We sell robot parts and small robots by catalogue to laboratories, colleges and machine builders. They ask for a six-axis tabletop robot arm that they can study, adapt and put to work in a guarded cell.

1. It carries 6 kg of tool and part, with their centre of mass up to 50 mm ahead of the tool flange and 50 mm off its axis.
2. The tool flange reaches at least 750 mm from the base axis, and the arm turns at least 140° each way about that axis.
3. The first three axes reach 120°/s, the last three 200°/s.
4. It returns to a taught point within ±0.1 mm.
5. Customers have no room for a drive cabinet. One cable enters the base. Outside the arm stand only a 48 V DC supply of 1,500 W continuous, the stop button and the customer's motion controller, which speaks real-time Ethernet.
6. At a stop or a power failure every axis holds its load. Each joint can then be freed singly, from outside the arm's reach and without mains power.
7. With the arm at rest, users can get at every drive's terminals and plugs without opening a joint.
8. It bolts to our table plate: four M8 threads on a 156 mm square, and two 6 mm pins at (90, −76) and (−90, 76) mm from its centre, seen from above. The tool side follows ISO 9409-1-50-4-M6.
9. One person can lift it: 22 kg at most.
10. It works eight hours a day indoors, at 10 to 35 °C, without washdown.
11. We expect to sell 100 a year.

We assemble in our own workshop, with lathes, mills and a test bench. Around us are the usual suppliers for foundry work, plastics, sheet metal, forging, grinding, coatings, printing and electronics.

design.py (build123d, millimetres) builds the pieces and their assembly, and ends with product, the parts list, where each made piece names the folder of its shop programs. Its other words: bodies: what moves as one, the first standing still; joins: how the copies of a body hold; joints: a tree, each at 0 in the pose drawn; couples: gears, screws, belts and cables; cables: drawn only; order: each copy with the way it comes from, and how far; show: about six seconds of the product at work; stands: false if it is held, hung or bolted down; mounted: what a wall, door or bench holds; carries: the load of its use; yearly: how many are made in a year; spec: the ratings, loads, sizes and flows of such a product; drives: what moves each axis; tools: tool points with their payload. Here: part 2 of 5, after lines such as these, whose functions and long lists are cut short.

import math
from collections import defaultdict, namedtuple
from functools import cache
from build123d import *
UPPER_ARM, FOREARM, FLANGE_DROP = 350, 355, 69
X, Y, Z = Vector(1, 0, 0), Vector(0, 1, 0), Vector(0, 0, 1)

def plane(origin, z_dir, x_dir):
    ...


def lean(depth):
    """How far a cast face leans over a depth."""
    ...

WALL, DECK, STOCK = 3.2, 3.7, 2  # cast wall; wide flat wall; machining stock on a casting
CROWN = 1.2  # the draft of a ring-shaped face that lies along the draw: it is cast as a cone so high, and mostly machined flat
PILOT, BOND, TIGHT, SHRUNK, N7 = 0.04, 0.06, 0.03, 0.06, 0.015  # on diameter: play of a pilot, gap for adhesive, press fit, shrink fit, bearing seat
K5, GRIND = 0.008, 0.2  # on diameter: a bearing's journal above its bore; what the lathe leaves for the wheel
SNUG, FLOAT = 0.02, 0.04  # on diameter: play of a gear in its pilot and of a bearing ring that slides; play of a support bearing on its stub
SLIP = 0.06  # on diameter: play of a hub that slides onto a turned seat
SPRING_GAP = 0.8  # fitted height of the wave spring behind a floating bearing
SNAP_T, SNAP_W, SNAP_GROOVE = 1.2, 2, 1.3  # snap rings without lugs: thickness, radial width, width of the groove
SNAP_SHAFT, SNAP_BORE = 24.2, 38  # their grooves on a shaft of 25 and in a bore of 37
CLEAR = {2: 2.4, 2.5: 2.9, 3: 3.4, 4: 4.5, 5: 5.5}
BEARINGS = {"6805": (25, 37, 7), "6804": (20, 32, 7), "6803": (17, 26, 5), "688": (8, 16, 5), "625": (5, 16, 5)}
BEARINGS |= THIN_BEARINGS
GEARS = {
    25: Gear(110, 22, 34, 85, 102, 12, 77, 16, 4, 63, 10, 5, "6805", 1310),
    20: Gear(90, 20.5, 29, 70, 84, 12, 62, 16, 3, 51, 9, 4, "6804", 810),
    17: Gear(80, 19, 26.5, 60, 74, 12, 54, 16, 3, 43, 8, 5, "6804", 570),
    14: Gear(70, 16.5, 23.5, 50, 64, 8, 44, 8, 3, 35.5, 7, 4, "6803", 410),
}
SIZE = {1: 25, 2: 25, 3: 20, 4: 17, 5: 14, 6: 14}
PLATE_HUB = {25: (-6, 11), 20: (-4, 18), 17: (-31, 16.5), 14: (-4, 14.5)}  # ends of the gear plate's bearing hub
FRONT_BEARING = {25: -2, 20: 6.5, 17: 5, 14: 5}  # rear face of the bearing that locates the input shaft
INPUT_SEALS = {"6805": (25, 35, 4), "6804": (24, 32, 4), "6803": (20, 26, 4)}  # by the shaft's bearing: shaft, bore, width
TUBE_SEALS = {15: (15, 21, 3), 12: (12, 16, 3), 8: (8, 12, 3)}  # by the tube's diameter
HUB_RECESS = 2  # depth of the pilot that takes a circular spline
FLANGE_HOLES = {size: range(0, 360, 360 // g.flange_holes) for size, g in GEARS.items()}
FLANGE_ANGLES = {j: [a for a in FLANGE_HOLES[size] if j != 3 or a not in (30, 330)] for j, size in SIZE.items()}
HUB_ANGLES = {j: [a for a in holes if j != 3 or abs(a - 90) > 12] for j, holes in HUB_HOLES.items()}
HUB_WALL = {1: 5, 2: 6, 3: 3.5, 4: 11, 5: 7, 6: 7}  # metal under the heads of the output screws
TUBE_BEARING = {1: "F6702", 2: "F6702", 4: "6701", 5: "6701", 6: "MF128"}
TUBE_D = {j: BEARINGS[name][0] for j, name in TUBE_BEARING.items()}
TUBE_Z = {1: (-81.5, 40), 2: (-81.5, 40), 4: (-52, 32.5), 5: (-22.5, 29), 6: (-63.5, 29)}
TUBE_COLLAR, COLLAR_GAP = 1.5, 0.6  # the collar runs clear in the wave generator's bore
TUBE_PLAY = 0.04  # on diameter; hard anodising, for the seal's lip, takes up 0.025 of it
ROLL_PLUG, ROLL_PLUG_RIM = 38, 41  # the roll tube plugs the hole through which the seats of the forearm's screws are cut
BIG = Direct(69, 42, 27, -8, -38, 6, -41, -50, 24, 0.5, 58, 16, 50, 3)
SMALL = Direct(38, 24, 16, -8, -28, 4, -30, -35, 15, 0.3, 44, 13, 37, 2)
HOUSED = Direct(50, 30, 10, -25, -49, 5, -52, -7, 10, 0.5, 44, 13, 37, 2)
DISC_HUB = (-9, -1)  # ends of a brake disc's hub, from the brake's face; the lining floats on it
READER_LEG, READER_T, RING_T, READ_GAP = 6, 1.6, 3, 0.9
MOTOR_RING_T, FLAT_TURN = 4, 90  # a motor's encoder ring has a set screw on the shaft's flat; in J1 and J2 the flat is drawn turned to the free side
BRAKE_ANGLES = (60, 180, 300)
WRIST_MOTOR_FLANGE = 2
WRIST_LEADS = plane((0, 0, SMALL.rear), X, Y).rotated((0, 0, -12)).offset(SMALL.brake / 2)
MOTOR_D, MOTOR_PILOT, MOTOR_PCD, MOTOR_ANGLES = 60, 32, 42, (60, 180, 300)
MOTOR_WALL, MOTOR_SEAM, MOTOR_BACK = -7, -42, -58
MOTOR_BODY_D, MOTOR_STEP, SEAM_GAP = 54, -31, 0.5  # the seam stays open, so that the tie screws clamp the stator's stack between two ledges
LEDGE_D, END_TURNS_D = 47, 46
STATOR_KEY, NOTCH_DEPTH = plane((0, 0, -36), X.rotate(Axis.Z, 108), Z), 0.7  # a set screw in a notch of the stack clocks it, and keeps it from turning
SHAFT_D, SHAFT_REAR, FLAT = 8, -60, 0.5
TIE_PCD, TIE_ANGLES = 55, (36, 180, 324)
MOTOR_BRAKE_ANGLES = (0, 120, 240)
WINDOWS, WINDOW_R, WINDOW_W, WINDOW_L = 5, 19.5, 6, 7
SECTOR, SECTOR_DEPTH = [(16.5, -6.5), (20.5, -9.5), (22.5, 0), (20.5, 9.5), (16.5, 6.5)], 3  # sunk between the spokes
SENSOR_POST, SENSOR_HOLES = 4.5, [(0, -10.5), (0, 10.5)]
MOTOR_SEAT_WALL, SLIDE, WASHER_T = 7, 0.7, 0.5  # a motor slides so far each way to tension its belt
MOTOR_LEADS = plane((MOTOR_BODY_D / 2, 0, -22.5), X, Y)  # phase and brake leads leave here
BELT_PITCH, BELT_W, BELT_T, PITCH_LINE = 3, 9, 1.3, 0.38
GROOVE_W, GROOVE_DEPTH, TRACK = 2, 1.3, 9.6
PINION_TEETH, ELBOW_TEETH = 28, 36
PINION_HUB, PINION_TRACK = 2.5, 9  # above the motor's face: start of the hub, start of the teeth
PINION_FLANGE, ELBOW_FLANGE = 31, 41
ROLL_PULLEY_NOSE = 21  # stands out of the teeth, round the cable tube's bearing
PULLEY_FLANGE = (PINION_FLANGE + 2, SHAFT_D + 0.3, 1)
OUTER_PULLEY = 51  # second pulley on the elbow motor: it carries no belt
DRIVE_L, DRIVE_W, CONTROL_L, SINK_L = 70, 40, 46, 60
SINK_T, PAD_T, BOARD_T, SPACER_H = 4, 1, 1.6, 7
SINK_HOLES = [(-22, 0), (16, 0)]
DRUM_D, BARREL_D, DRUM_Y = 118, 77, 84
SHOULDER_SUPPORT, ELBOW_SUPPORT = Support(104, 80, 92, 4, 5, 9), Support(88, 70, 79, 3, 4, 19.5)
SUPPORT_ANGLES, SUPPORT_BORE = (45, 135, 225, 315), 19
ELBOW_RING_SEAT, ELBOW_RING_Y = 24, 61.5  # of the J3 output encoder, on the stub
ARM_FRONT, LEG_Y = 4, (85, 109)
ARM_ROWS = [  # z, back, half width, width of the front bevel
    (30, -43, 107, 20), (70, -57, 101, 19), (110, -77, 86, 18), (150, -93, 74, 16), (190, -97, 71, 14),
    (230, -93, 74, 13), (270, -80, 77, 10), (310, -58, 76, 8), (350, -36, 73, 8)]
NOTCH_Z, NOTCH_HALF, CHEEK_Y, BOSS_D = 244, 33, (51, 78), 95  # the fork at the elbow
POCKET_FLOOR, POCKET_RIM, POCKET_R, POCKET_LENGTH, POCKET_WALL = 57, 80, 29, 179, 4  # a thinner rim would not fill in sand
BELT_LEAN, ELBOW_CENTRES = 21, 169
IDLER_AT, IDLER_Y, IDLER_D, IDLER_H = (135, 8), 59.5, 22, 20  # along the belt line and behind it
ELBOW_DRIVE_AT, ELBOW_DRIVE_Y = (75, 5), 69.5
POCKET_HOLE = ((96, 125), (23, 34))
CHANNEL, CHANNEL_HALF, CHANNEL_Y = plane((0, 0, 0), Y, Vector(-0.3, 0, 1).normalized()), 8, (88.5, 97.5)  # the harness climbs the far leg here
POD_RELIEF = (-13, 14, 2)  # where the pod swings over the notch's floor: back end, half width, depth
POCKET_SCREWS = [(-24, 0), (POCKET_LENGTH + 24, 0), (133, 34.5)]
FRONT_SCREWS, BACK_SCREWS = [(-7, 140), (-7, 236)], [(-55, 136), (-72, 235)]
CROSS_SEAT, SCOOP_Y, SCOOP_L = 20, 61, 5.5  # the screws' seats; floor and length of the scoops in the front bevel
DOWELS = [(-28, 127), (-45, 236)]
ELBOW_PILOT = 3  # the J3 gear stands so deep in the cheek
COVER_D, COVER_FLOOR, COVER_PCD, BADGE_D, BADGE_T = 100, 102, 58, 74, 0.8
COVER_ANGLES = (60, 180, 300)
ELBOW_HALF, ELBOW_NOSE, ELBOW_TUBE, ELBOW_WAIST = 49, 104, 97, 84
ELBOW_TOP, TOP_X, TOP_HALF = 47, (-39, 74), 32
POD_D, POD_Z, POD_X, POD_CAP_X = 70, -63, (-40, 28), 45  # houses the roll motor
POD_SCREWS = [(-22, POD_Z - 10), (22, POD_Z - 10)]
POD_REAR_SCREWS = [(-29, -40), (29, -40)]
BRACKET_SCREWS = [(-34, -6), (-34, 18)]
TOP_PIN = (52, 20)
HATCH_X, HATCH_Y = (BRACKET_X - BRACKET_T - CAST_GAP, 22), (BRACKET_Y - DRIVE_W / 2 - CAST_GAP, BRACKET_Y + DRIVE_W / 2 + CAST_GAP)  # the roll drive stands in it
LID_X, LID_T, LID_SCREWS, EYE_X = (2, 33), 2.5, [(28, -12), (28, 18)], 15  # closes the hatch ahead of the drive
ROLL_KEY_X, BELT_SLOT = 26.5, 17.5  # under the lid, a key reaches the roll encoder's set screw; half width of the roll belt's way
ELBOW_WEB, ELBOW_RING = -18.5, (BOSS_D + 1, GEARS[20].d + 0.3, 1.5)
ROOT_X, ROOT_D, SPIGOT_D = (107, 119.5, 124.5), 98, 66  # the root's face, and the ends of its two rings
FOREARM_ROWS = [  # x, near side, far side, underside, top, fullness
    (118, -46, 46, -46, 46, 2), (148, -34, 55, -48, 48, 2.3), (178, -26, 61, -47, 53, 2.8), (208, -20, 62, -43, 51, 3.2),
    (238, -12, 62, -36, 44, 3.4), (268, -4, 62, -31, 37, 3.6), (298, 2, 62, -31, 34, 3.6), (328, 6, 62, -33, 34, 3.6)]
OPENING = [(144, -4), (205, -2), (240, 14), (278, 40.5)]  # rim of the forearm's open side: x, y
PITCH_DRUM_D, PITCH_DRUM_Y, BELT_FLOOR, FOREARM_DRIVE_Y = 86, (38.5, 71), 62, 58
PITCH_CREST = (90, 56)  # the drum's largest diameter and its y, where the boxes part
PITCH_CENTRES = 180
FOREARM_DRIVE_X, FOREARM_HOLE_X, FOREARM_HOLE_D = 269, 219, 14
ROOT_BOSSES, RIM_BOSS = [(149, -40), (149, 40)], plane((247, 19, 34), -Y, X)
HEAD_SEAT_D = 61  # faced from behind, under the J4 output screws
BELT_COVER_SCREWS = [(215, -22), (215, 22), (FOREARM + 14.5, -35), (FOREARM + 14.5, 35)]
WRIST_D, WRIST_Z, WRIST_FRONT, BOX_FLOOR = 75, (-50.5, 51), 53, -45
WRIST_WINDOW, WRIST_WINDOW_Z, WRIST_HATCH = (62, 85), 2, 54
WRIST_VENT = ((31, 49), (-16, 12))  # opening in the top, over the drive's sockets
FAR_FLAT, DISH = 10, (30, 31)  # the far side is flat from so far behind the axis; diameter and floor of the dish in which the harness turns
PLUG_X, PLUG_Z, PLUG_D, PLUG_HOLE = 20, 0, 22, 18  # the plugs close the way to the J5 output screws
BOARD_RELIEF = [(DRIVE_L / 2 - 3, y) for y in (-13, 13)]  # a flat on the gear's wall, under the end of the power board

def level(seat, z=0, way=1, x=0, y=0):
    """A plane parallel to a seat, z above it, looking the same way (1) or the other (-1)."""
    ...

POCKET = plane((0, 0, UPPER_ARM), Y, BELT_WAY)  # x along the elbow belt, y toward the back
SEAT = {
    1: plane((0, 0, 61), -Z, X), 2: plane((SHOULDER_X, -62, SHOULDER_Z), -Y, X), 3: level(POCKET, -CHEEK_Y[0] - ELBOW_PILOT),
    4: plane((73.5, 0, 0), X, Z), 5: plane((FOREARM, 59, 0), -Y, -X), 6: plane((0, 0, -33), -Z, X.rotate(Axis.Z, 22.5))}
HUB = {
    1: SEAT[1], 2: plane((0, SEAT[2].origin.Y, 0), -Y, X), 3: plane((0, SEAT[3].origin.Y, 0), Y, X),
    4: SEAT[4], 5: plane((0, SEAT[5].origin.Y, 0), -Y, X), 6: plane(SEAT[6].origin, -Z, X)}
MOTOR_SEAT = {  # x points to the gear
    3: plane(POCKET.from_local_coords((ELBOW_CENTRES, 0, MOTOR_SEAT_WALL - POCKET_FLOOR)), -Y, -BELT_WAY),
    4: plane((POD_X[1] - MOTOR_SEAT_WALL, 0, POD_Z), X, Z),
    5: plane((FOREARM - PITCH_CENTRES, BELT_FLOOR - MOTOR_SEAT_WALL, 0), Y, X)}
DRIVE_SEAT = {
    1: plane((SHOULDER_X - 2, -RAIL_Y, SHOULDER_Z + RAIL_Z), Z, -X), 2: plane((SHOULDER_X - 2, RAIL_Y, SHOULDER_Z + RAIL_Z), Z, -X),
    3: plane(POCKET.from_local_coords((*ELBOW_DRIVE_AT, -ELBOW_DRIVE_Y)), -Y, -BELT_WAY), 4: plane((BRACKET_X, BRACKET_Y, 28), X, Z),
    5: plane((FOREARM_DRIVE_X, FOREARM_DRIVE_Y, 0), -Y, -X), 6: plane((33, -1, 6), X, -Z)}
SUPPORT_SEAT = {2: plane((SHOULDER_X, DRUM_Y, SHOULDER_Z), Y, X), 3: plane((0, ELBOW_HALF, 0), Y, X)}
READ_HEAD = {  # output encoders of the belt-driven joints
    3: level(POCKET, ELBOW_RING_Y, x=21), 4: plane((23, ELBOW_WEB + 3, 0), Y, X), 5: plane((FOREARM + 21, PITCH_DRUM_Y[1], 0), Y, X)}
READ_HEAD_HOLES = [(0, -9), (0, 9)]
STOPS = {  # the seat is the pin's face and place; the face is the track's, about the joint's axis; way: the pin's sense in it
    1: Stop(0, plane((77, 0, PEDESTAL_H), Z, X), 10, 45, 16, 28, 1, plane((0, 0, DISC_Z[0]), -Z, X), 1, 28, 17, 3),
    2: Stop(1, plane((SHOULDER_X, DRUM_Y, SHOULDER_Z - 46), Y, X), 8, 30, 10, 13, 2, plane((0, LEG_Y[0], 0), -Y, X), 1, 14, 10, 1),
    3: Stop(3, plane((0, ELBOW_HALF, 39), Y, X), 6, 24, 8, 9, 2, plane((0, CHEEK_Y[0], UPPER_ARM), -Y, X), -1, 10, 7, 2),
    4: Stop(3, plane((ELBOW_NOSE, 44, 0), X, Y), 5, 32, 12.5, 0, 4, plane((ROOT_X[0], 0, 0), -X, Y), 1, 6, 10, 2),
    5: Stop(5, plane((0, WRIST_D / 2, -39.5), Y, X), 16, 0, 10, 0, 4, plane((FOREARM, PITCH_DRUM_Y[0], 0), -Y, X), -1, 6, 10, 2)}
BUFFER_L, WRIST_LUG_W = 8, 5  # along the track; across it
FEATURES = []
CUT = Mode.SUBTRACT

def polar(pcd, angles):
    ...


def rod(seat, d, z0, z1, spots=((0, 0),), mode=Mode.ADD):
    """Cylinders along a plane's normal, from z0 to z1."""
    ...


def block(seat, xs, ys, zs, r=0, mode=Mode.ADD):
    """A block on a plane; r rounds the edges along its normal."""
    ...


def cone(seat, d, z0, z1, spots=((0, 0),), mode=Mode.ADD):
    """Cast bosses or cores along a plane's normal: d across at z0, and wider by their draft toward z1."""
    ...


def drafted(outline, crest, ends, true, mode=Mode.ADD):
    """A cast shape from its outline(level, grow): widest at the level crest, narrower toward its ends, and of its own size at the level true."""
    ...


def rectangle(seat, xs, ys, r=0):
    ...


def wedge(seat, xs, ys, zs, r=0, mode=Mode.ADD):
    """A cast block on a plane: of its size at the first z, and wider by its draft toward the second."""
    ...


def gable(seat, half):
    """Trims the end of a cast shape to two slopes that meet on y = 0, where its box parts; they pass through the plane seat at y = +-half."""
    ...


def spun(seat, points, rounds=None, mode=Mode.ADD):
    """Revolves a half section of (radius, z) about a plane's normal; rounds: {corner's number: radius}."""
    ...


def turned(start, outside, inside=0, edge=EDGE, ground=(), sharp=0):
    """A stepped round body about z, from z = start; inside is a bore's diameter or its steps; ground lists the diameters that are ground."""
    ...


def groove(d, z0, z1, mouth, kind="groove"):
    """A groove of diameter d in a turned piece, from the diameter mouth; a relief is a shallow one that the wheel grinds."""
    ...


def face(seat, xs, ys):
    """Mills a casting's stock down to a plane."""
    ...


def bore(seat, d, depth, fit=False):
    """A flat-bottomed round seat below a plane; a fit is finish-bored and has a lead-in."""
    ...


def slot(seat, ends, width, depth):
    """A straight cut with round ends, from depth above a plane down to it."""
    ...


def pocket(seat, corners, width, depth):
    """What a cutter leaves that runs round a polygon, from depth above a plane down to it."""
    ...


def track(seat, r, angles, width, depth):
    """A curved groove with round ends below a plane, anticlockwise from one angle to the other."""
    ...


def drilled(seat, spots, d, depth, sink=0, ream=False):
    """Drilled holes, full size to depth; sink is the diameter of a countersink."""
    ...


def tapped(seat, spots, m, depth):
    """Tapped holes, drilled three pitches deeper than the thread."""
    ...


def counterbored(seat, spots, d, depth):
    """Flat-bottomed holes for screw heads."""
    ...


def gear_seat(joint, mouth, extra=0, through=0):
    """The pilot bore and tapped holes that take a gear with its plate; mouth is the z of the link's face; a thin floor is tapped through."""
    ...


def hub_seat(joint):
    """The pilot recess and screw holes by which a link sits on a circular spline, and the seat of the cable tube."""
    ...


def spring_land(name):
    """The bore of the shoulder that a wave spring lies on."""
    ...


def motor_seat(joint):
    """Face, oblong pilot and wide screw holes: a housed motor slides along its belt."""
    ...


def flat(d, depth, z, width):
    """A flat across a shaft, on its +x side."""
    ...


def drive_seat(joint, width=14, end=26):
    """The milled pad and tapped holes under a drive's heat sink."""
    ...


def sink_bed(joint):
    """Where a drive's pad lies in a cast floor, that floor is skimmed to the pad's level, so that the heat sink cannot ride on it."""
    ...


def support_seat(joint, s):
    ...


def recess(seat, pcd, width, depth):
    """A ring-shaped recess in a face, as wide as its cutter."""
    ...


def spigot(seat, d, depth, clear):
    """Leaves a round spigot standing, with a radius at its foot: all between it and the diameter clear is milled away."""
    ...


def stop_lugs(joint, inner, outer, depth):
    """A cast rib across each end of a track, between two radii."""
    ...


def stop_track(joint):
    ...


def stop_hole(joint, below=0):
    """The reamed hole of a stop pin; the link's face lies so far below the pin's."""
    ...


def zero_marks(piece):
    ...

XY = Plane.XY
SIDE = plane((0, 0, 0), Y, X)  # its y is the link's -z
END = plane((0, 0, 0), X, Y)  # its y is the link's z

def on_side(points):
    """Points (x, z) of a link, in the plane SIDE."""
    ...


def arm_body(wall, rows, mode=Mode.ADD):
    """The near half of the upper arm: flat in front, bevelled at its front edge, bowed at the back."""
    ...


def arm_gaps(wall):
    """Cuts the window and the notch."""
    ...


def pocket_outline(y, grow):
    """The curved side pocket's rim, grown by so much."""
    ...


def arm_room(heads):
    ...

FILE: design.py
def arm_shell(heads):
    """What both halves of the upper arm share, as the near one; heads are the cross screws that enter from this side."""
    with BuildPart() as shell:
        arm_body(0, ARM_ROWS)
        arm_gaps(0)
        drum, boss, inner, rim = DRUM_D / 2, BOSS_D / 2, STOCK - LEG_Y[0], -POCKET_RIM - STOCK
        spun(SIDE, [(0, inner), (drum, inner), (drum - lean(LEG_Y[1] + inner), -LEG_Y[1]), (0, -LEG_Y[1])], {2: 7})
        spun(POCKET, [(0, STOCK - CHEEK_Y[0]), (boss + lean(9), STOCK - CHEEK_Y[0]), (boss, -58), (boss - 7, -CHEEK_Y[1]), (0, -CHEEK_Y[1])], {2: 20, 3: 12})
        drafted(pocket_outline, -POCKET_FLOOR, [rim], -CHEEK_Y[1] + 4)
        add(arm_room(heads), mode=CUT)
        drafted(lambda y, grow: pocket_outline(y, grow - POCKET_WALL), -95, [-POCKET_FLOOR], -CHEEK_Y[1] + 4, CUT)
        cone(POCKET, 7.5, rim, -POCKET_FLOOR, POCKET_SCREWS[1:])
        cone(SIDE, COVER_D - 2 * STOCK, -COVER_FLOOR - STOCK, -120, mode=CUT)
    return shell.part


@cache
def drive_half_casting():
    g = GEARS[25]
    with BuildPart() as casting:
        add(arm_shell(FRONT_SCREWS))
        cone(MOTOR_SEAT[3], MOTOR_D - 2, -STOCK, MOTOR_SEAT_WALL - 1)
        wedge(POCKET, (36, 104), (-2, 9.5), (-ELBOW_DRIVE_Y - STOCK, -POCKET_FLOOR + 1), 5)
        cone(POCKET, 10, -IDLER_Y - 1.5, -POCKET_FLOOR + 1, [IDLER_AT])
        cone(POCKET, 12, -POCKET_FLOOR + 9, -POCKET_FLOOR + 1, [IDLER_AT])
        cone(MOTOR_SEAT[3], MOTOR_PILOT - 2 * STOCK, -5, 12, mode=CUT)
        cone(POCKET, 46, -POCKET_FLOOR - 1, -40, mode=CUT)
        spun(POCKET, [(0, -61), (37.5, -61), (37.5 - lean(14), WALL - CHEEK_Y[1]), (0, WALL - CHEEK_Y[1])], {1: 3, 2: 6}, CUT)
        block(POCKET, *POCKET_HOLE, (-POCKET_FLOOR - 1, -POCKET_FLOOR + 6), 5, CUT)
        cone(HUB[2], g.hub - 2 * STOCK, g.length - STOCK, 0, mode=CUT)
        hub, rim, floor = g.hub / 2 + WALL, DRUM_D / 2 - 3.5, g.length + 1
        spun(SIDE, [(11, -120), (24.5, -120), (24, 2.5 - COVER_FLOOR), (11.5, 2.5 - COVER_FLOOR)], {2: 1.5, 3: 1.5}, CUT)
        spun(HUB[2], [(hub - lean(15), floor - 20), (rim + lean(5), floor - 20), (rim - lean(15), floor), (hub + lean(5), floor)], {2: 3, 3: 3}, CUT)
    return casting.part


@cache
def cable_half_casting():
    with BuildPart() as casting:
        add(mirror(arm_shell(BACK_SCREWS), Plane.XZ, mode=Mode.PRIVATE))
        spun(POCKET, [(0, POCKET_FLOOR), (43.5, POCKET_FLOOR), (37.3, CHEEK_Y[1] - WALL), (0, CHEEK_Y[1] - WALL)], {1: 3, 2: 9}, CUT)
        cone(POCKET, 46, 61, POCKET_FLOOR - 1)
        cone(POCKET, 7.5, POCKET_RIM + STOCK, POCKET_FLOOR, POCKET_SCREWS[:1])
        wedge(READ_HEAD[3], (-4, 4), (-13, 13), (STOCK, -6), 3)
        cone(POCKET, 28, 70, 40, mode=CUT)
        cone(POCKET, 38, POCKET_FLOOR - 6, POCKET_FLOOR + 1, [(ELBOW_CENTRES, 0)], CUT)
        rim, floor = BOSS_D / 2 - WALL, POCKET_FLOOR - DECK
        spun(POCKET, [(POCKET_R - lean(10), floor - 10), (rim + lean(10), floor - 10), (rim, floor), (POCKET_R, floor)], mode=CUT)
        cone(SIDE, 28, 110, 70, mode=CUT)
        cone(SIDE, 46, 96, 110, mode=CUT)
        rim, floor = DRUM_D / 2 - DECK, COVER_FLOOR - WALL
        spun(SIDE, [(23 - lean(11), 80), (rim + lean(4), 80), (rim - lean(15), floor), (33.5, floor), (33, 91), (23, 91)], {2: 3, 3: 3, 5: 2}, CUT)
        stop_lugs(2, 31, DRUM_D / 2 - 2.5, COVER_FLOOR - LEG_Y[0] - 2)
        stop_lugs(3, POCKET_R - 1, BOSS_D / 2 - 2, POCKET_FLOOR - CHEEK_Y[0] + 2)
        wedge(CHANNEL, (14, 44), (-CHANNEL_HALF, CHANNEL_HALF), (95, 106), 4, CUT)
        block(CHANNEL, (36, 76), (-CHANNEL_HALF, CHANNEL_HALF), CHANNEL_Y, 4, CUT)
    return casting.part


def arm_half_faces(side):
    """Machining that both halves have; side is -1 for the near half, 1 for the far one."""
    face(level(SIDE, 0, -side), (-102, 10), sorted((side * 100, side * 255)))
    bore(level(SIDE, side * (LEG_Y[0] - STOCK), -side), DRUM_D + 1, STOCK)
    bore(level(POCKET, side * (CHEEK_Y[0] - STOCK), -side), BOSS_D + 1, STOCK)
    face(level(POCKET, side * POCKET_RIM, side), (-32, POCKET_LENGTH + 32), sorted((side * -32, side * 42)))
    bore(level(SIDE, side * (LEG_Y[1] + STOCK), side), COVER_D + 0.6, LEG_Y[1] + STOCK - COVER_FLOOR)
    tapped(level(SIDE, side * COVER_FLOOR, side), polar(COVER_PCD, COVER_ANGLES), 3, 7)
    tapped(level(POCKET, side * POCKET_RIM, side), [(x, side * y) for x, y in POCKET_SCREWS[1:]], 3, 7)
    drilled(level(SIDE, 0, -side), [(x, side * z) for x, z in DOWELS], 5 + 0.02 * (side > 0), 9, sink=6, ream=True)
    back, half, depth = POD_RELIEF
    slot(level(SIDE, side * half, -side), [(x, side * (NOTCH_Z - depth + 10)) for x in (ARM_FRONT + 12, back)], 20, half + STOCK)
    heads, threads = (FRONT_SCREWS, BACK_SCREWS)[::-side]
    counterbored(level(SIDE, side * 85, side), [(x, -side * z) for x, z in heads], 10, 85 - CROSS_SEAT)
    drilled(level(SIDE, 0, -side), [(x, side * z) for x, z in heads], CLEAR[5], CROSS_SEAT + 1)
    tapped(level(SIDE, 0, -side), [(x, side * z) for x, z in threads], 5, 12)


def make_arm_drive_half():
    """Sits on the J2 gear; carries the elbow's motor, belt, gear and drive."""
    with BuildPart() as half:
        add(drive_half_casting())
        arm_half_faces(-1)
        for x, z in FRONT_SCREWS:
            slot(level(SIDE, -SCOOP_Y, -1), [(x, z), (x + SCOOP_L, z)], 10, 17)
        bore(level(HUB[2], LEG_Y[0] + HUB[2].origin.Y, -1), GEARS[25].hub + 9, GEARS[25].length - HUB_RECESS - LEG_Y[0] - HUB[2].origin.Y)
        bore(level(SIDE, -LEG_Y[0]), GEARS[25].d + 1.4, GEARS[25].screw + 0.5)
        hub_seat(2)
        gear_seat(3, ELBOW_PILOT)
        motor_seat(3)
        counterbored(level(MOTOR_SEAT[3], MOTOR_SEAT_WALL + POCKET_RIM - POCKET_FLOOR), polar(MOTOR_PCD, MOTOR_ANGLES), 8.5, POCKET_RIM - POCKET_FLOOR)
        drive_seat(3, 20)
        idler = level(POCKET, -IDLER_Y, -1, *IDLER_AT)
        counterbored(level(idler, 2), [(0, 0)], 14, 2)
        tapped(idler, [(0, 0)], 5, 13.5)
        zero_marks("Arm drive half")
    return half.part


def make_arm_cable_half():
    """Runs on the two support bearings and leads the harness up to the elbow."""
    _, outer, width = BEARINGS["6805"]
    with BuildPart() as half:
        add(cable_half_casting())
        arm_half_faces(1)
        for seat, y in ((SIDE, LEG_Y[0]), (POCKET, CHEEK_Y[0])):
            bore(level(seat, y, -1), outer - N7, width + 1, fit=True)
            bore(level(seat, y + width + 1, -1), outer - 3, 4)
        tapped(level(POCKET, POCKET_RIM), POCKET_SCREWS[:1], 3, 7)
        slot(READ_HEAD[3], READ_HEAD_HOLES, 14, STOCK + 0.5)
        tapped(READ_HEAD[3], READ_HEAD_HOLES, 2, 4)
        stop_track(2)
        stop_track(3)
        zero_marks("Arm cable half")
    return half.part


POD = level(END, y=POD_Z)


def elbow_tube(grow, mode=Mode.ADD):
    waist, tube = ELBOW_WAIST / 2 + grow, ELBOW_TUBE / 2 + grow
    nose, mouth = ELBOW_NOSE + STOCK, GEARS[17].d / 2 - STOCK - 1
    spun(END, [(0, 0), (waist, 0), (waist, 56), (tube, 82), (tube, nose), (mouth, nose + CROWN), (0, nose + CROWN)], {2: 40, 3: 25}, mode)


@cache
def elbow_skin():
    r, end = BOSS_D / 2, ELBOW_HALF + STOCK
    with BuildPart() as top:
        with BuildSketch(XY.offset(10)):
            with BuildLine():
                Polyline((TOP_X[0], -TOP_HALF), (30, -TOP_HALF), (TOP_X[1], -12), (TOP_X[1], 12), (30, TOP_HALF), (TOP_X[0], TOP_HALF), close=True)
            make_face()
            fillet(vertices(), 8)
        extrude(amount=ELBOW_TOP)
        gable(level(XY, ELBOW_TOP + STOCK), TOP_HALF)
        gable(level(END, TOP_X[0], -1), 0)
    with BuildPart() as pod:  # its front, which seats the cap and the motor's screws, is flat: a loose piece in each box forms it
        with BuildSketch(END.offset(POD_X[0] - 2 * STOCK)):
            with Locations((0, POD_Z)):
                Circle(POD_D / 2)
            with Locations((0, POD_Z + 19)):
                Rectangle(POD_D, 38)
        extrude(amount=POD_X[1] - POD_X[0] + 2 * STOCK)
        gable(level(END, POD_X[0] - STOCK, -1), POD_D / 2)
    with BuildPart() as skin:
        spun(SIDE, [(0, -end), (r, -end), (r + lean(end), 0), (r, end), (0, end)])
        elbow_tube(0)
        fillet([e for e in skin.edges() if e.geom_type == GeomType.BSPLINE], 7)
        add([top.part, pod.part])
        for z in (-20, 20):  # ribs from the barrel to the tube, whose flanks run out into both
            sections = []
            for x, out in ((30, 45), (84, 43)):
                with BuildSketch(level(END, x, y=z)) as section:
                    Polygon((-out, -1.5), (12 - out, -8), (out - 12, -8), (out, -1.5), (out, 1.5), (out - 12, 8), (12 - out, 8), (-out, 1.5), align=None)
                sections.append(section.sketch)
            loft(sections, ruled=True)
    return skin.part


@cache
def elbow_casting():
    g3, g4, barrel = GEARS[20], GEARS[17], BOSS_D / 2 - WALL + lean(ELBOW_HALF + STOCK)
    spigot, gear, mouth = ELBOW_SUPPORT.spigot / 2 - STOCK, SEAT[4].origin.X - g4.plate, g4.d / 2 - STOCK
    with BuildPart() as hatch:
        block(XY, (HATCH_X[0] - 0.7, HATCH_X[1] + 1), HATCH_Y, (0, 60), 3)
        gable(level(END, HATCH_X[0] - 0.6, -1), 0)
        gable(level(END, HATCH_X[1]), HATCH_Y[1])
    with BuildPart() as room:
        spun(SIDE, [(0, ELBOW_WEB), (barrel + lean(ELBOW_WEB), ELBOW_WEB), (barrel, 0), (barrel - lean(30), 31.5), (spigot + lean(4), 37), (spigot, 40), (spigot + lean(20), 60), (0, 60)],
             {1: 3, 3: 4})
        cone(SIDE, 9.5, 28, 60, polar(ELBOW_SUPPORT.pcd + 1, SUPPORT_ANGLES), CUT)
        cone(level(STOPS[3].seat, y=-1), 13, -20, 10, mode=CUT)
        # Ahead of the gear's pilot the nose is cored out, but for a boss that takes the stop pin
        spun(END, [(0, 20), (38.5, 20), (38.5, gear - 13), (30, gear - 9), (30, gear + STOCK), (mouth, gear + STOCK + CROWN), (mouth, 77), (44.3, 83), (44.8, 93), (mouth, 97), (mouth, 115), (0, 115)],
             {2: 4, 7: 3, 8: 3})
        wedge(SIDE, (76, 100), (-6, 6), (mouth, 50), mode=CUT)
        add(hatch.part)
        drafted(rectangle(SIDE, (20, 54), (5 - ELBOW_TOP, -20), 3), 0, (-16, 16), 16)
        cone(SIDE, BOSS_D + 3, ELBOW_WEB, -60, mode=CUT)
        spun(SIDE, [(0, ELBOW_WEB - 3), (16, ELBOW_WEB - 3), (18.5, ELBOW_WEB + 1), (0, ELBOW_WEB + 1)], {1: 2})
        rod(END, 40, 40, 60)
        seat, pod = MOTOR_SEAT[4].origin.X - STOCK, MOTOR_D / 2 + 1.5
        spun(POD, [(0, -60), (pod, -60), (pod, seat - CROWN), (MOTOR_PILOT / 2 - STOCK, seat), (MOTOR_PILOT / 2 - STOCK, POD_X[1] + 1), (0, POD_X[1] + 1)])
        block(END, (-4, 4), (POD_Z, POD_Z + POD_D / 2 - 1.3), (-60, -20), 3)  # way for the roll encoder's lead
        block(XY, (POD_X[1] + 0.5, 42), (-BELT_SLOT, BELT_SLOT), (-55, -20), 2)
        flange, hub = g3.d / 2 - STOCK, g3.hub / 2 - STOCK
        spun(HUB[3], [(0, -5), (flange + lean(20), -5), (flange - lean(7.5), 22.5), (hub, 22.5), (hub - lean(4.5), g3.length - STOCK), (0, g3.length - STOCK)])
    with BuildPart() as casting:
        add(elbow_skin())
        add(room.part, mode=CUT)
        wedge(READ_HEAD[4], (-4, 4), (-13, 13), (STOCK, -4), 3.5)
    return casting.part


def make_elbow_housing():
    """Sits on the J3 gear; carries the roll gear in its nose and the roll motor in the pod."""
    g = GEARS[20]
    with BuildPart() as elbow:
        add(elbow_casting())
        bore(level(SIDE, -ELBOW_HALF - STOCK, -1), BOSS_D + 2, STOCK)
        bore(level(SIDE, -ELBOW_HALF, -1), g.d + 0.8, g.ring + 4 + ELBOW_HALF + HUB[3].origin.Y)
        bore(level(HUB[3], g.ring + 4, -1), g.hub + 8, g.length - HUB_RECESS - g.ring - 4)
        hub_seat(3)
        bore(level(SIDE, ELBOW_HALF + STOCK), BOSS_D + 2, STOCK)
        support_seat(3, ELBOW_SUPPORT)
        counterbored(level(SIDE, ELBOW_WEB + 0.5), polar(g.hub_pcd, HUB_ANGLES[3]), 7, ELBOW_WEB + 0.5 - HUB[3].origin.Y - g.length - HUB_WALL[3])
        slot(READ_HEAD[4], READ_HEAD_HOLES, 14, STOCK + 0.5)
        tapped(READ_HEAD[4], READ_HEAD_HOLES, 2, 4)
        bore(level(END, ELBOW_NOSE + STOCK + CROWN), ELBOW_TUBE + 2, STOCK + CROWN)
        gear_seat(4, ELBOW_NOSE - SEAT[4].origin.X)
        bore(level(POD, POD_X[0] - STOCK - 1, -1), POD_D + 2, STOCK + 1)
        for y in (-28, 28):
            slot(level(END, POD_X[0], -1), [(y, 38), (y, 60)], 20, STOCK + 1)
        motor_seat(4)
        tapped(level(END, POD_X[1]), POD_SCREWS, 3, 6.5)
        tapped(level(END, POD_X[0], -1), [(y, -z) for y, z in POD_REAR_SCREWS], 3, 6)
        face(level(XY, ELBOW_TOP), (TOP_X[0] - 2, TOP_X[1] + 2), (-ELBOW_HALF - 1, ELBOW_HALF + 1))
        tapped(level(XY, ELBOW_TOP), BRACKET_SCREWS + LID_SCREWS, 3, 7)
        drilled(level(XY, ELBOW_TOP), [TOP_PIN], 3, 4, ream=True)
        drilled(level(XY, ELBOW_TOP), [(ROLL_KEY_X, 0)], 5, 7)
        stop_hole(3, ELBOW_SUPPORT.t)
        stop_hole(4)
        zero_marks("Elbow housing")
    return elbow.part


def forearm_body(wall, mode=Mode.ADD):
    """The forearm as if closed: round at the root, full and lower toward the wrist."""
    sections = []
    for x, near, far, under, top, full in FOREARM_ROWS:
        near, far, high = near + wall * 1.15, far - wall * 1.15, (top - under) / 2 - wall * 1.15
        bulge = lambda v: math.copysign(abs(v) ** (2 / full), v)
        points = [(x, (near + far) / 2 + (far - near) / 2 * bulge(c), (top + under) / 2 + high * bulge(s)) for c, s in polar(2, range(-170, 190, 20))]
        sections.append(Face(Wire([Edge.make_spline([Vector(p) for p in points], periodic=True, parameters=list(range(19)))])))
    loft(sections, mode=mode)

def belt_outline(y, grow):
    """Round the wrist belt, from the motor's pulley to the pitch drum."""
    small, large, motor = 30 + grow, PITCH_DRUM_D / 2 + grow, FOREARM - PITCH_CENTRES
    with BuildSketch(level(SIDE, y)) as outline:
        with BuildLine():
            ThreePointArc((motor, small), (motor - small, 0), (motor, -small))
            ThreePointArc((motor, -small), (motor + 80, 3 - small), (FOREARM - 10, 1.2 - large))
            ThreePointArc((FOREARM - 10, 1.2 - large), (FOREARM + large, 0), (FOREARM - 10, large - 1.2))
            ThreePointArc((FOREARM - 10, large - 1.2), (motor + 80, small - 3), (motor, small))
        make_face()
    return outline.sketch


@cache
def forearm_casting():
    g4, g5, pitch = GEARS[17], GEARS[14], level(SIDE, x=FOREARM)
    hub, rim, front = SEAT[4].origin.X + g4.length, PITCH_DRUM_Y[1] + STOCK, PITCH_DRUM_Y[0] - STOCK
    with BuildPart() as casting:
        forearm_body(0)
        forearm_body(WALL, CUT)
        with BuildSketch(XY.offset(-60)):
            with BuildLine():
                Polyline((OPENING[0][0] - lean(56), -60), *OPENING, (340, OPENING[-1][1]), (340, -60), close=True)
            make_face()
            for corner, radius in zip(OPENING, (5, 80, 120, 30)):
                fillet(vertices().sort_by_distance(corner)[0], radius)
        extrude(amount=120, mode=CUT)
        root, spigot, (flange, first, second) = ROOT_D / 2, SPIGOT_D / 2 + STOCK, ROOT_X
        eye, heads, nose = ROLL_PLUG / 2 - STOCK, hub + HUB_WALL[4] + STOCK, hub - HUB_RECESS - STOCK
        spun(END, [(eye, nose - CROWN), (spigot, nose), (spigot, flange - STOCK - CROWN), (root, flange - STOCK), (root, first), (root - 1.5, first + 1), (root - 1.5, second),
                   (root - 6, second + 1), (root - 10.5, first), (HEAD_SEAT_D / 2 + 1, heads + CROWN), (eye, heads)], {4: 1, 6: 1.5, 8: 3})
        cone(SIDE, 8.5, OPENING[0][1], 24, on_side(ROOT_BOSSES))
        for x, z in ROOT_BOSSES:  # a web ties each to the wall
            wedge(SIDE, (x - 3, x + 3), sorted((z, z + math.copysign(5.5, z))), (OPENING[0][1] + 1, 20))
        cone(RIM_BOSS, 9, 0, -11)
        drafted(lambda y, grow: belt_outline(y, grow - 1), FOREARM_DRIVE_Y - 3, [rim], PITCH_DRUM_Y[1])
        drum, crest = PITCH_CREST[0] / 2, PITCH_CREST[1]
        spun(pitch, [(0, front), (drum - lean(crest - front), front), (drum, crest), (PITCH_DRUM_D / 2, rim), (0, rim)])
        pad = MOTOR_D / 2 + 5
        spun(MOTOR_SEAT[5], [(0, -6), (pad, -6), (pad + lean(4), -2), (pad - lean(2), MOTOR_SEAT_WALL - 3), (0, MOTOR_SEAT_WALL - 3)])
        cone(MOTOR_SEAT[5], MOTOR_D + 3, -STOCK, -30, mode=CUT)
        for half, floor in ((24, FOREARM_DRIVE_Y - SINK_T), (DRIVE_W / 2 + 1.5, FOREARM_DRIVE_Y)):
            wedge(SIDE, (FOREARM_DRIVE_X - 40, FOREARM_DRIVE_X + 47.5), (-half, half), (floor, 36), 3, CUT)
        wedge(DRIVE_SEAT[5], (-28, 24), (-7, 7), (STOCK, -2), 5)
        with BuildPart(mode=CUT):
            drafted(lambda y, grow: belt_outline(y, grow - WALL - 1.1), 82, [BELT_FLOOR], PITCH_DRUM_Y[1])
            cone(pitch, PITCH_DRUM_D - 1, 90, BELT_FLOOR, mode=CUT)
            cone(pitch, 52, 58, 90)
            wedge(pitch, (-50, 0), (-17, 17), (BELT_FLOOR, 90))
            wedge(pitch, (-33.5, 0), (-16.9, 16.9), (58, 90))
            wedge(pitch, (-45.5, -27.5), (-4, 4), (90, 58), 3.5, CUT)
            cone(SIDE, 8, 90, BELT_FLOOR, on_side(BELT_COVER_SCREWS[:2]), CUT)
            cone(DRIVE_SEAT[5], 9, -10, 0, SINK_HOLES, CUT)
        wedge(READ_HEAD[5], (-3, 9), (-13, 13), (STOCK, -10), 3)
        floor = SEAT[5].origin.Y + g5.plate - STOCK
        cone(pitch, g5.d - 2 * STOCK - 0.6, floor, 30, mode=CUT)
        cone(MOTOR_SEAT[5], MOTOR_PILOT - 2 * STOCK, -5, 12, mode=CUT)
        rod(SIDE, FOREARM_HOLE_D, 45, 70, [(FOREARM_HOLE_X, 0)], CUT)
    return casting.part


def make_forearm():
    """Sits on the J4 gear; carries the pitch motor, its belt on the far side, and the pitch gear."""
    g = GEARS[17]
    hub = SEAT[4].origin.X + g.length - HUB_RECESS
    with BuildPart() as forearm:
        add(forearm_casting())
        bore(level(END, hub - STOCK - CROWN, -1), SPIGOT_D + 2 * STOCK + 2, STOCK + CROWN)
        spigot(level(END, hub, -1), SPIGOT_D, ROOT_X[0] - hub, ROOT_D + 2)
        hub_seat(4)
        stop_track(4)
        bore(level(SIDE, PITCH_DRUM_Y[0] - STOCK, -1, x=FOREARM), PITCH_CREST[0] + 1, STOCK)
        gear_seat(5, SEAT[5].origin.Y - PITCH_DRUM_Y[0], through=PITCH_DRUM_Y[1] - SEAT[5].origin.Y - GEARS[14].plate)
        motor_seat(5)
        drive_seat(5, 20)
        sink_bed(5)
        tapped(level(SIDE, OPENING[0][1], -1), ROOT_BOSSES, 3, 7)
        rim = level(SIDE, PITCH_DRUM_Y[1])
        face(rim, (FOREARM - PITCH_CENTRES - 32, FOREARM + 46), (-46, 46))
        tapped(rim, on_side(BELT_COVER_SCREWS), 3, 7)
        tapped(READ_HEAD[5], READ_HEAD_HOLES, 2, 4.5)
        tapped(RIM_BOSS, [(0, 0)], 3, 6)
        stop_track(5)
        zero_marks("Forearm")
    return forearm.part


WRIST_FACE = level(END, WRIST_FRONT, y=WRIST_WINDOW_Z)
WINDOW_CORNERS = [(y * (WRIST_WINDOW[0] / 2 - 0.5), z * (WRIST_WINDOW[1] / 2 - 1)) for y in (-1, 1) for z in (-1, 1)]
PLUG_SPOTS = [(-PLUG_X, PLUG_Z), (PLUG_X, PLUG_Z)]


@cache
def wrist_casting():
    r, g, ring = WRIST_D / 2, GEARS[14], SEAT[6].origin.Z + GEARS[14].plate + WRIST_MOTOR_FLANGE
    (wide, high), pad, ceiling, bottom = WRIST_WINDOW, DRIVE_SEAT[6].origin.X, WRIST_Z[1] - WALL, WRIST_Z[0] - STOCK
    front, far, eye, stop = WRIST_FRONT + STOCK, r + STOCK, 27, STOPS[5]
    with BuildPart() as barrel:
        spun(XY, [(0, ring + 13), (eye, ring + 13), (r - WALL, ring + 13 + CROWN), (r - WALL, WRIST_Z[1]), (0, WRIST_Z[1])])
        gable(level(XY, ceiling), r / 2)
        gable(level(END, 28), 20)
        inside = HUB[5].origin.Y - g.length - HUB_WALL[5] - 1
        wedge(SIDE, (-45, 45), (-29, 30), (inside, 45), mode=CUT)
        spun(SIDE, [(0, inside - 1), (DISH[0] / 2 + 3, inside - 1), (DISH[0] / 2 - 1.5, DISH[1]), (0, DISH[1])])
    with BuildPart() as room:  # the window's core is drawn along X
        add(barrel.part)
        rod(XY, WRIST_HATCH, 40, 60)
        drafted(rectangle(WRIST_FACE, (-wide / 2, wide / 2), (-high / 2, high / 2), 3), 5, [pad - WRIST_FRONT - 0.5], 0)
        rod(XY, WRIST_D + 1, -60, ring - 0.5, mode=CUT)
        spun(XY, [(0, -60), (g.d / 2 - STOCK, -60), (g.d / 2 - STOCK, ring - STOCK - CROWN), (eye, ring - STOCK), (eye, ring + 15), (0, ring + 15)])
        wedge(END, (-26, 27), (30, ceiling - 0.3), (pad - 0.5, front + 2), 3)
        cone(WRIST_FACE, 6.5, 5, -25, WINDOW_CORNERS, CUT)
        wedge(DRIVE_SEAT[6], (-28, 24), (-7, 7), (STOCK, -2), 5, CUT)
        wedge(END, (-13, 11), (38.5, ceiling - 0.5), (20, 40), 3)
        wedge(END, (12, 27.5), (-12, 38), (10, 40), 3)  # way for the leads between motor and drive, and for a key to the output ring
        block(XY, *WRIST_VENT, (44, 60), 3)
    with BuildPart() as box:
        with BuildSketch(XY.offset(BOX_FLOOR - 1)):
            Circle(r)
            Polygon((0, -r), (front + 1, -r), (front + 1, far), (-FAR_FLAT, far), (-2 * FAR_FLAT, r - 7), align=None)
        extrude(amount=WRIST_Z[1] - BOX_FLOOR + 3)
        chamfer(box.edges().filter_by(Axis.Z).group_by(Axis.X)[-1], 3)
        for seat, half in ((level(XY, WRIST_Z[1]), r / 2), (level(XY, BOX_FLOOR, -1), r / 2), (level(END, front), r)):
            gable(seat, half)
        fillet([e for e in box.edges() if e.center().Z > WRIST_Z[1] - 1 and e.center().X < WRIST_FRONT - 1 and abs(e.center().Y) > 1], 5)
    with BuildPart() as casting:
        add(box.part)
        spun(XY, [(0, bottom - CROWN), (g.d / 2 - STOCK - 1, bottom - CROWN), (r, bottom), (r, BOX_FLOOR + 1), (0, BOX_FLOOR + 1)])
        with BuildSketch(XY.offset(bottom)):
            Polygon((2 * FAR_FLAT, r - 7), (FAR_FLAT, far), (-FAR_FLAT, far), (-2 * FAR_FLAT, r - 7), align=None)
        extrude(amount=BOX_FLOOR + 1 - bottom)
        spun(level(SIDE, x=-PLUG_X, y=-PLUG_Z), [(0, -r - 0.3), (PLUG_D / 2 + 0.5, -r - 0.3), (PLUG_D / 2 + 4.5, -17), (0, -17)], {1: 1})
        cone(SIDE, 60, far, 15)
        wedge(stop.seat, (-stop.d / 2 - 3, stop.d / 2 + 3), (-WRIST_LUG_W / 2 - 3, WRIST_LUG_W / 2 + STOCK), (stop.out + STOCK, 0), 2)
        add(room.part, mode=CUT)
    return casting.part


def wrist_far_side():
    """The whole side that turns beside the forearm is milled flat, in rings about J5 that leave the stop lug standing."""
    s, cutter = STOPS[5], 10
    r, high = -s.seat.origin.Z, s.out + STOCK
    top, gap = level(SIDE, WRIST_D / 2 + high), math.degrees((s.d + cutter) / 2 / r)
    bore(top, 2 * r - WRIST_LUG_W, high)
    recess(top, 2 * r + WRIST_LUG_W + 20, 20, high)
    recess(level(top, -s.out), 2 * r + WRIST_LUG_W + 54, 20, STOCK)
    track(top, r, (90 + gap, 450 - gap), cutter, high)
    slot(level(s.seat, s.out), [(-s.d / 2, 0), (s.d / 2, 0)], cutter, STOCK)


def make_wrist_housing():
    """Sits on the J5 gear; takes the J6 unit from below and its drive through the window."""
    r, g = WRIST_D / 2, GEARS[14]
    near = level(SIDE, -r, -1)
    with BuildPart() as wrist:
        add(wrist_casting())
        bore(level(XY, WRIST_Z[0] - STOCK - CROWN, -1), WRIST_D + 9, STOCK + CROWN)
        gear_seat(6, SEAT[6].origin.Z - WRIST_Z[0], WRIST_MOTOR_FLANGE)
        wrist_far_side()
        hub_seat(5)
        for x, z in PLUG_SPOTS:
            bore(level(near, 1, x=x, y=z), PLUG_D + 1, 1)
            bore(level(near, x=x, y=z), PLUG_HOLE, r + HUB[5].origin.Y - g.length - HUB_WALL[5])
        face(WRIST_FACE, (-r - 3, r + 3), (-52, 52))
        drive_seat(6, 20, end=17)
        sink_bed(6)
        slot(level(DRIVE_SEAT[6], SINK_T), BOARD_RELIEF, 10, STOCK)
        tapped(WRIST_FACE, WINDOW_CORNERS, 2.5, 6)
        zero_marks("Wrist housing")
    return wrist.part


# ================================================================ turned pieces of the joints
PLATE_RECESS = {25: (20, 2.5), 20: (20, 1.6), 17: (10, 2)}  # width and depth of the recess that lightens a plate


def snap_groove(z):
    """The ends of the groove for a snap ring that stands on z."""
    return z - (SNAP_GROOVE - SNAP_T) / 2, z + (SNAP_GROOVE + SNAP_T) / 2


def gear_plate(size):
    """Closes a gear toward its motor, and carries the input shaft's bearings and its seal."""
    g, (rear, front), locating = GEARS[size], PLATE_HUB[size], FRONT_BEARING[size]
    (_, outer, width), (_, seal, seal_width) = BEARINGS[g.bearing], INPUT_SEALS[g.bearing]
    hub = outer + 6
    if size == 25:
        seats = [(outer - N7, locating + width), (outer - 3, front - seal_width), (seal, front)]
    else:
        seats = [(outer + SNUG, rear + width + SPRING_GAP), (spring_land(g.bearing), locating), (outer - N7, front)]
    with BuildPart() as plate:
        turned(rear, [(hub, -g.plate)] * (rear < -g.plate) + [(g.d, 0), (hub, front)], seats)
        if size == 25:
            groove(SNAP_BORE, *snap_groove(locating - SNAP_T), outer)
        drilled(XY, polar(g.flange_pcd, FLANGE_HOLES[size]), CLEAR[g.screw], g.plate + 0.5)
        if size in PLATE_RECESS:
            recess(level(XY, -g.plate, -1), hub + PLATE_RECESS[size][0] + 0.5, *PLATE_RECESS[size])
    return plate.part


def make_gear_plate_25():
    return gear_plate(25)


def make_gear_plate_20():
    return gear_plate(20)


def make_gear_plate_17():
    return gear_plate(17)


def make_gear_plate_14():
    return gear_plate(14)


JOURNAL = {name: d + K5 for name, (d, _, _) in BEARINGS.items()}
WAVE_SEAT = {25: 23.5, 20: 20, 17: 20, 14: 18}
PULLEY_SEAT = {20: 19, 17: 19.5, 14: 16.5}
PULLEY_END = {20: -19, 17: -44.1, 14: -16.1}
SHAFT_START = {20: PULLEY_END[20], 17: -39.1, 14: -11.8}  # the hollow ones leave room in their pulleys for the tube's bearing
NOSE_Z = {size: g.length - 2 for size, g in GEARS.items()}  # front end of an input shaft; the tube's seal lies flush in it
SHAFT_BORE = {20: 0, 17: TUBE_SEALS[12][1] - N7, 14: [(13.5, NOSE_Z[14] - TUBE_SEALS[12][2]), (TUBE_SEALS[12][1], NOSE_Z[14])]}
RELIEF = 0.1  # on diameter, between two journals


def shaft_nose(size):
    """An input shaft from its bearings on: the collar that the seal runs on, and the seat of the wave generator."""
    g = GEARS[size]
    return [(JOURNAL[g.bearing], FRONT_BEARING[size] + BEARINGS[g.bearing][2]), (INPUT_SEALS[g.bearing][0], g.length - 1 - g.wave), (WAVE_SEAT[size] + TIGHT, NOSE_Z[size])]


def ground_seats(size):
    name = GEARS[size].bearing
    return JOURNAL[name], INPUT_SEALS[name][0], WAVE_SEAT[size] + TIGHT


def between_bearings(size):
    return PLATE_HUB[size][0] + BEARINGS[GEARS[size].bearing][2], FRONT_BEARING[size]


def brake_flat(m):
    """Drives a brake's disc and takes the set screw of the motor's ring; it runs out at the shaft's rear end."""
    flat(m.hub_seat - SLIP, m.flat, m.back - 11.2, 20)


def shaft_end(m):
    return m.back - m.brake_h - 1 - MOTOR_RING_T


def ring_z(m):
    return m.back - m.brake_h - READER_LEG - READER_T - READ_GAP - RING_T


def rotor_z(m):
    return m.rear + m.turns - 1, m.front - m.turns + 1


def bearing_bore(joint):
    """A motor shaft is reamed through, for the flanged bearing of its cable tube."""
    return BEARINGS[TUBE_BEARING[joint]][1] - N7


def make_rotor_shaft():
    g, journal, width = GEARS[25], JOURNAL["6805"], BEARINGS["6805"][2]
    with BuildPart() as shaft:
        turned(shaft_end(BIG), [(BIG.hub_seat - SLIP, BIG.wall - width), (journal, BIG.wall), (BIG.rotor_seat - BOND, rotor_z(BIG)[1]), (BIG.rotor_seat + 1.5, FRONT_BEARING[25]),
                                (journal, g.length - 1 - g.wave), (WAVE_SEAT[25] + TIGHT, NOSE_Z[25])], bearing_bore(1), ground=ground_seats(25))
        groove(SNAP_SHAFT, *snap_groove(FRONT_BEARING[25] + width), journal)
        brake_flat(BIG)
    return shaft.part


def input_shaft(size):
    seat = PULLEY_SEAT[size] + SHRUNK
    turned(SHAFT_START[size], [(seat, PLATE_HUB[size][0])] + shaft_nose(size), SHAFT_BORE[size], ground=(seat, *ground_seats(size)))


def make_elbow_shaft():
    with BuildPart() as shaft:
        input_shaft(20)
        tapped(level(XY, PULLEY_END[20], -1), [(0, 0)], 5, 11)
        drilled(level(XY, NOSE_Z[20]), [(0, 0)], 16, 24)
    return shaft.part


def make_roll_shaft():
    with BuildPart() as shaft:
        input_shaft(17)
        groove(JOURNAL["6804"] - RELIEF, *between_bearings(17), JOURNAL["6804"], "relief")
    return shaft.part


def make_pitch_shaft():
    with BuildPart() as shaft:
        input_shaft(14)
    return shaft.part


def make_flange_shaft():
    with BuildPart() as shaft:
        turned(shaft_end(SMALL), [(SMALL.hub_seat - SLIP, SMALL.back + DISC_HUB[1]), (SMALL.rotor_seat - BOND, PLATE_HUB[14][0])] + shaft_nose(14), bearing_bore(6), ground=ground_seats(14))
        brake_flat(SMALL)
    return shaft.part


def bearing_spacer(size):
    """Stands between the inner rings of an input shaft's bearings."""
    d, (start, end) = BEARINGS[GEARS[size].bearing][0], between_bearings(size)
    with BuildPart() as spacer:
        turned(start, [(d + 3, end)], d + 0.2, 0.2)
    return spacer.part


def make_elbow_spacer():
    return bearing_spacer(20)


def make_roll_spacer():
    return bearing_spacer(17)


def make_wrist_spacer():
    return bearing_spacer(14)


def cable_tube(joint):
    """Turns with the output: it guards the harness and carries the output encoder's ring."""
    d, (start, end), hub = TUBE_D[joint], TUBE_Z[joint], GEARS[SIZE[joint]].length
    seat = [(ROLL_PLUG_RIM, hub + TUBE_COLLAR), (ROLL_PLUG + SHRUNK, end)] if joint == 4 else [(d + TIGHT, end)]
    with BuildPart() as tube:
        turned(start, [(d - TUBE_PLAY, hub - TUBE_COLLAR), (WAVE_SEAT[SIZE[joint]] - COLLAR_GAP, hub), *seat], d - 2, 0.3)
    return tube.part


def make_main_tube():
    return cable_tube(1)


def make_roll_tube():
    return cable_tube(4)


def make_pitch_tube():
    return cable_tube(5)


def make_flange_tube():
    return cable_tube(6)


def support_flange(joint, s, stub):
    """The gear locates the joint, so the support bearing floats on the stub, 0.5 clear of its shoulder."""
    stop, bore_d = STOPS[joint], BEARINGS["6805"][0]
    shoulder = stop.face.origin.Y + 0.5 - stop.seat.origin.Y
    with BuildPart() as flange:
        turned(-s.t - 4, [(s.spigot, -s.t), (s.d, 0), (bore_d + 3, shoulder), *stub], [(s.spigot - 5, -3), (SUPPORT_BORE, s.stub)])
        drilled(XY, polar(s.pcd, SUPPORT_ANGLES), CLEAR[s.screw], s.t + 0.5, sink=2.24 * s.screw)
        drilled(XY, [tuple(SUPPORT_SEAT[joint].to_local_coords(stop.seat.origin))[:2]], stop.d + SNUG, s.t + 5, ream=True)
    return flange.part


def make_shoulder_support():
    return support_flange(2, SHOULDER_SUPPORT, [(BEARINGS["6805"][0] - FLOAT, SHOULDER_SUPPORT.stub)])


def make_elbow_support():
    return support_flange(3, ELBOW_SUPPORT, [(BEARINGS["6805"][0] - FLOAT, ELBOW_RING_Y - ELBOW_HALF), (ELBOW_RING_SEAT - SNUG, ELBOW_SUPPORT.stub)])


def make_flange_motor_housing():
    g, m = GEARS[14], SMALL
    with BuildPart() as housing:
        turned(m.back, [(m.brake, -g.plate - WRIST_MOTOR_FLANGE), (g.d, -g.plate)], [(20, m.wall), (m.stator - 2, m.rear + m.turns), (m.stator + BOND, -g.plate)])
        drilled(level(XY, -g.plate), polar(g.flange_pcd, FLANGE_ANGLES[6]), CLEAR[3], WRIST_MOTOR_FLANGE + 0.5)
        tapped(level(XY, m.back, -1), polar(m.brake_pcd, BRAKE_ANGLES), m.screw, 6.5)
        drilled(WRIST_LEADS, [(0, 0)], 5, 5)
    return housing.part


# ================================================================ housed motor
def make_motor_housing():
    m, (_, outer, width) = HOUSED, BEARINGS["688"]
    with BuildPart() as housing:
        turned(MOTOR_SEAM, [(MOTOR_D, MOTOR_STEP), (MOTOR_BODY_D, 0), (MOTOR_PILOT, 2)],
               [(m.stator + PILOT, m.front - m.turns), (LEDGE_D, MOTOR_WALL), (outer + SNUG, MOTOR_WALL + width + SPRING_GAP), (outer - 3, 2)], sharp=LEDGE_D)
        tapped(XY, polar(MOTOR_PCD, MOTOR_ANGLES), 3, 8)
        tapped(XY, polar(m.brake_pcd, MOTOR_BRAKE_ANGLES), m.screw, 8)
        tapped(level(XY, MOTOR_SEAM, -1), polar(TIE_PCD, TIE_ANGLES), 2.5, 6)
        drilled(MOTOR_LEADS, [(0, 0)], 9, 7)
        tapped(STATOR_KEY.offset(MOTOR_D / 2), [(0, 0)], 3, 6)
    return housing.part


def make_motor_bracket():
    """The spoked end bracket, through whose windows the windings show."""
    m, (_, outer, width) = HOUSED, BEARINGS["688"]
    back = level(XY, MOTOR_BACK, -1)
    with BuildPart() as bracket:
        turned(MOTOR_BACK - 1, [(26, MOTOR_BACK), (MOTOR_D, MOTOR_SEAM - SEAM_GAP)],
               [(outer - 3, m.wall - width), (outer + SNUG, m.wall), (LEDGE_D, m.rear + m.turns), (m.stator + PILOT, MOTOR_SEAM - SEAM_GAP)], sharp=LEDGE_D)
        for k in range(WINDOWS):
            spin = lambda points: [tuple(Vector(point).rotate(Axis.Z, k * 360 / WINDOWS))[:2] for point in points]
            pocket(level(back, -SECTOR_DEPTH), spin(SECTOR), WINDOW_W, SECTOR_DEPTH)
            slot(level(back, -6.5), spin([(WINDOW_R, -WINDOW_L / 2), (WINDOW_R, WINDOW_L / 2)]), WINDOW_W, 6.5 - SECTOR_DEPTH)
        counterbored(back, polar(TIE_PCD, TIE_ANGLES), 6, 1)
        drilled(level(back, -1), polar(TIE_PCD, TIE_ANGLES), CLEAR[2.5], MOTOR_SEAM - MOTOR_BACK)
        tapped(level(back, 1), SENSOR_HOLES, 2, 8)
    return bracket.part


SET_SCREW_Z = (PINION_HUB + PINION_TRACK - 1) / 2


def motor_shaft(end, flats):
    m, journal, width = HOUSED, JOURNAL["688"], BEARINGS["688"][2]
    with BuildPart() as shaft:
        turned(SHAFT_REAR, [(journal, m.wall), (m.rotor_seat - BOND, rotor_z(m)[1]), (m.rotor_seat + 2, MOTOR_WALL + DISC_HUB[0]), (m.hub_seat - BOND, MOTOR_WALL),
                            (journal, MOTOR_WALL + width), (SHAFT_D - TIGHT, end)], edge=0.3, ground=(journal, SHAFT_D - TIGHT))
        spun(XY, [(0, end - 1.5), (1.5, end), (0, end)], mode=CUT)  # centre hole
        flat(m.hub_seat - BOND, m.flat, MOTOR_WALL - 3.7, 10)
        for z in flats:
            flat(SHAFT_D, FLAT, z, 5)
    return shaft.part


def make_motor_shaft():
    return motor_shaft(PINION_TRACK + TRACK, [SET_SCREW_Z])


def make_elbow_motor_shaft():
    return motor_shaft(OUTER_PULLEY - PINION_HUB, [SET_SCREW_Z, OUTER_PULLEY - SET_SCREW_Z])


# ================================================================ belt drives
def pulley_d(teeth):
    return round(teeth * BELT_PITCH / math.pi - 2 * PITCH_LINE, 2)


def pulley_teeth(seat, teeth):
    """HTD 3M grooves, TRACK deep from the pulley's open end."""
    root = pulley_d(teeth) / 2 - GROOVE_DEPTH + GROOVE_W / 2
    FEATURES.append(dict(kind="teeth", seat=seat, teeth=teeth, root=root, d=GROOVE_W, depth=TRACK))
    with BuildSketch(seat) as grooves:
        with PolarLocations(root + 1, teeth):
            SlotCenterToCenter(2, GROOVE_W)
    extrude(grooves.sketch, TRACK, dir=-seat.z_dir, mode=CUT)


def make_motor_pulley():
    end = PINION_TRACK + TRACK
    with BuildPart() as pulley:
        turned(PINION_HUB, [(18, PINION_TRACK - 1), (PINION_FLANGE, PINION_TRACK), (pulley_d(PINION_TEETH), end)], SHAFT_D, 0.3)
        pulley_teeth(level(XY, end), PINION_TEETH)
        tapped(plane((9, 0, SET_SCREW_Z), X, Y), [(0, 0)], 3, 6.5)
    return pulley.part


def flat_ring(outer, inner, thickness):
    rod(XY, outer, 0, thickness)
    rod(XY, inner, 0, thickness, mode=CUT)


def make_pulley_flange():
    with BuildPart() as flange:
        flat_ring(*PULLEY_FLANGE)
    return flange.part


def make_elbow_pulley():
    open_end = POCKET_FLOOR + PINION_TRACK - MOTOR_SEAT_WALL + SEAT[3].origin.Y
    back = -open_end - TRACK
    with BuildPart() as pulley:
        turned(PULLEY_END[20] - 0.3, [(26, back - 1), (ELBOW_FLANGE, back), (pulley_d(ELBOW_TEETH), -open_end), (23, PLATE_HUB[20][0])], PULLEY_SEAT[20], 0.3)
        pulley_teeth(level(XY, -open_end), ELBOW_TEETH)
    return pulley.part


def make_roll_pulley():
    """Its track lies in line with the motor pulley's; their two flanges guide the belt from opposite sides."""
    start, (_, outer, width) = PULLEY_END[17], BEARINGS[TUBE_BEARING[4]]
    open_end = MOTOR_SEAT[4].origin.X + PINION_TRACK - SEAT[4].origin.X
    flange = open_end + TRACK
    with BuildPart() as pulley:
        turned(start, [(ROLL_PULLEY_NOSE, open_end), (pulley_d(PINION_TEETH), flange), (PINION_FLANGE - 1, flange + 1), (23, PLATE_HUB[17][0])],
               [(outer - N7, start + width), (outer - 1.5, SHAFT_START[17] - 0.2), (PULLEY_SEAT[17], PLATE_HUB[17][0])], 0.3)
        pulley_teeth(level(XY, open_end, -1), PINION_TEETH)
    return pulley.part


def make_pitch_pulley():
    start, end, (_, outer, width) = PULLEY_END[14], PLATE_HUB[14][0], BEARINGS[TUBE_BEARING[5]]
    with BuildPart() as pulley:
        turned(start, [(PINION_FLANGE, end - 1 - TRACK), (pulley_d(PINION_TEETH), end - 1), (19.5, end)], [(outer - N7, start + width), (PULLEY_SEAT[14], end)], 0.3)
        pulley_teeth(level(XY, end - 1), PINION_TEETH)
    return pulley.part


def make_idler():
    _, outer, width = BEARINGS["625"]
    with BuildPart() as idler:
        turned(-1, [(IDLER_D, IDLER_H - 1)], [(outer - N7, 2 + width), (11, IDLER_H - 1)], 0.8)
    return idler.part


def make_idler_spacer():
    with BuildPart() as spacer:
        turned(0, [(8, 2)], 5.2, 0.2)
    return spacer.part


BELT_WHEELS = {  # in the motor's seat, anticlockwise: x, y, diameter
    3: [(0, 0, pulley_d(PINION_TEETH)), (ELBOW_CENTRES, 0, pulley_d(ELBOW_TEETH)), (ELBOW_CENTRES - IDLER_AT[0], IDLER_AT[1], IDLER_D)],
    4: [(0, 0, pulley_d(PINION_TEETH)), (-POD_Z, 0, pulley_d(PINION_TEETH))],
    5: [(0, 0, pulley_d(PINION_TEETH)), (PITCH_CENTRES, 0, pulley_d(PINION_TEETH))]}
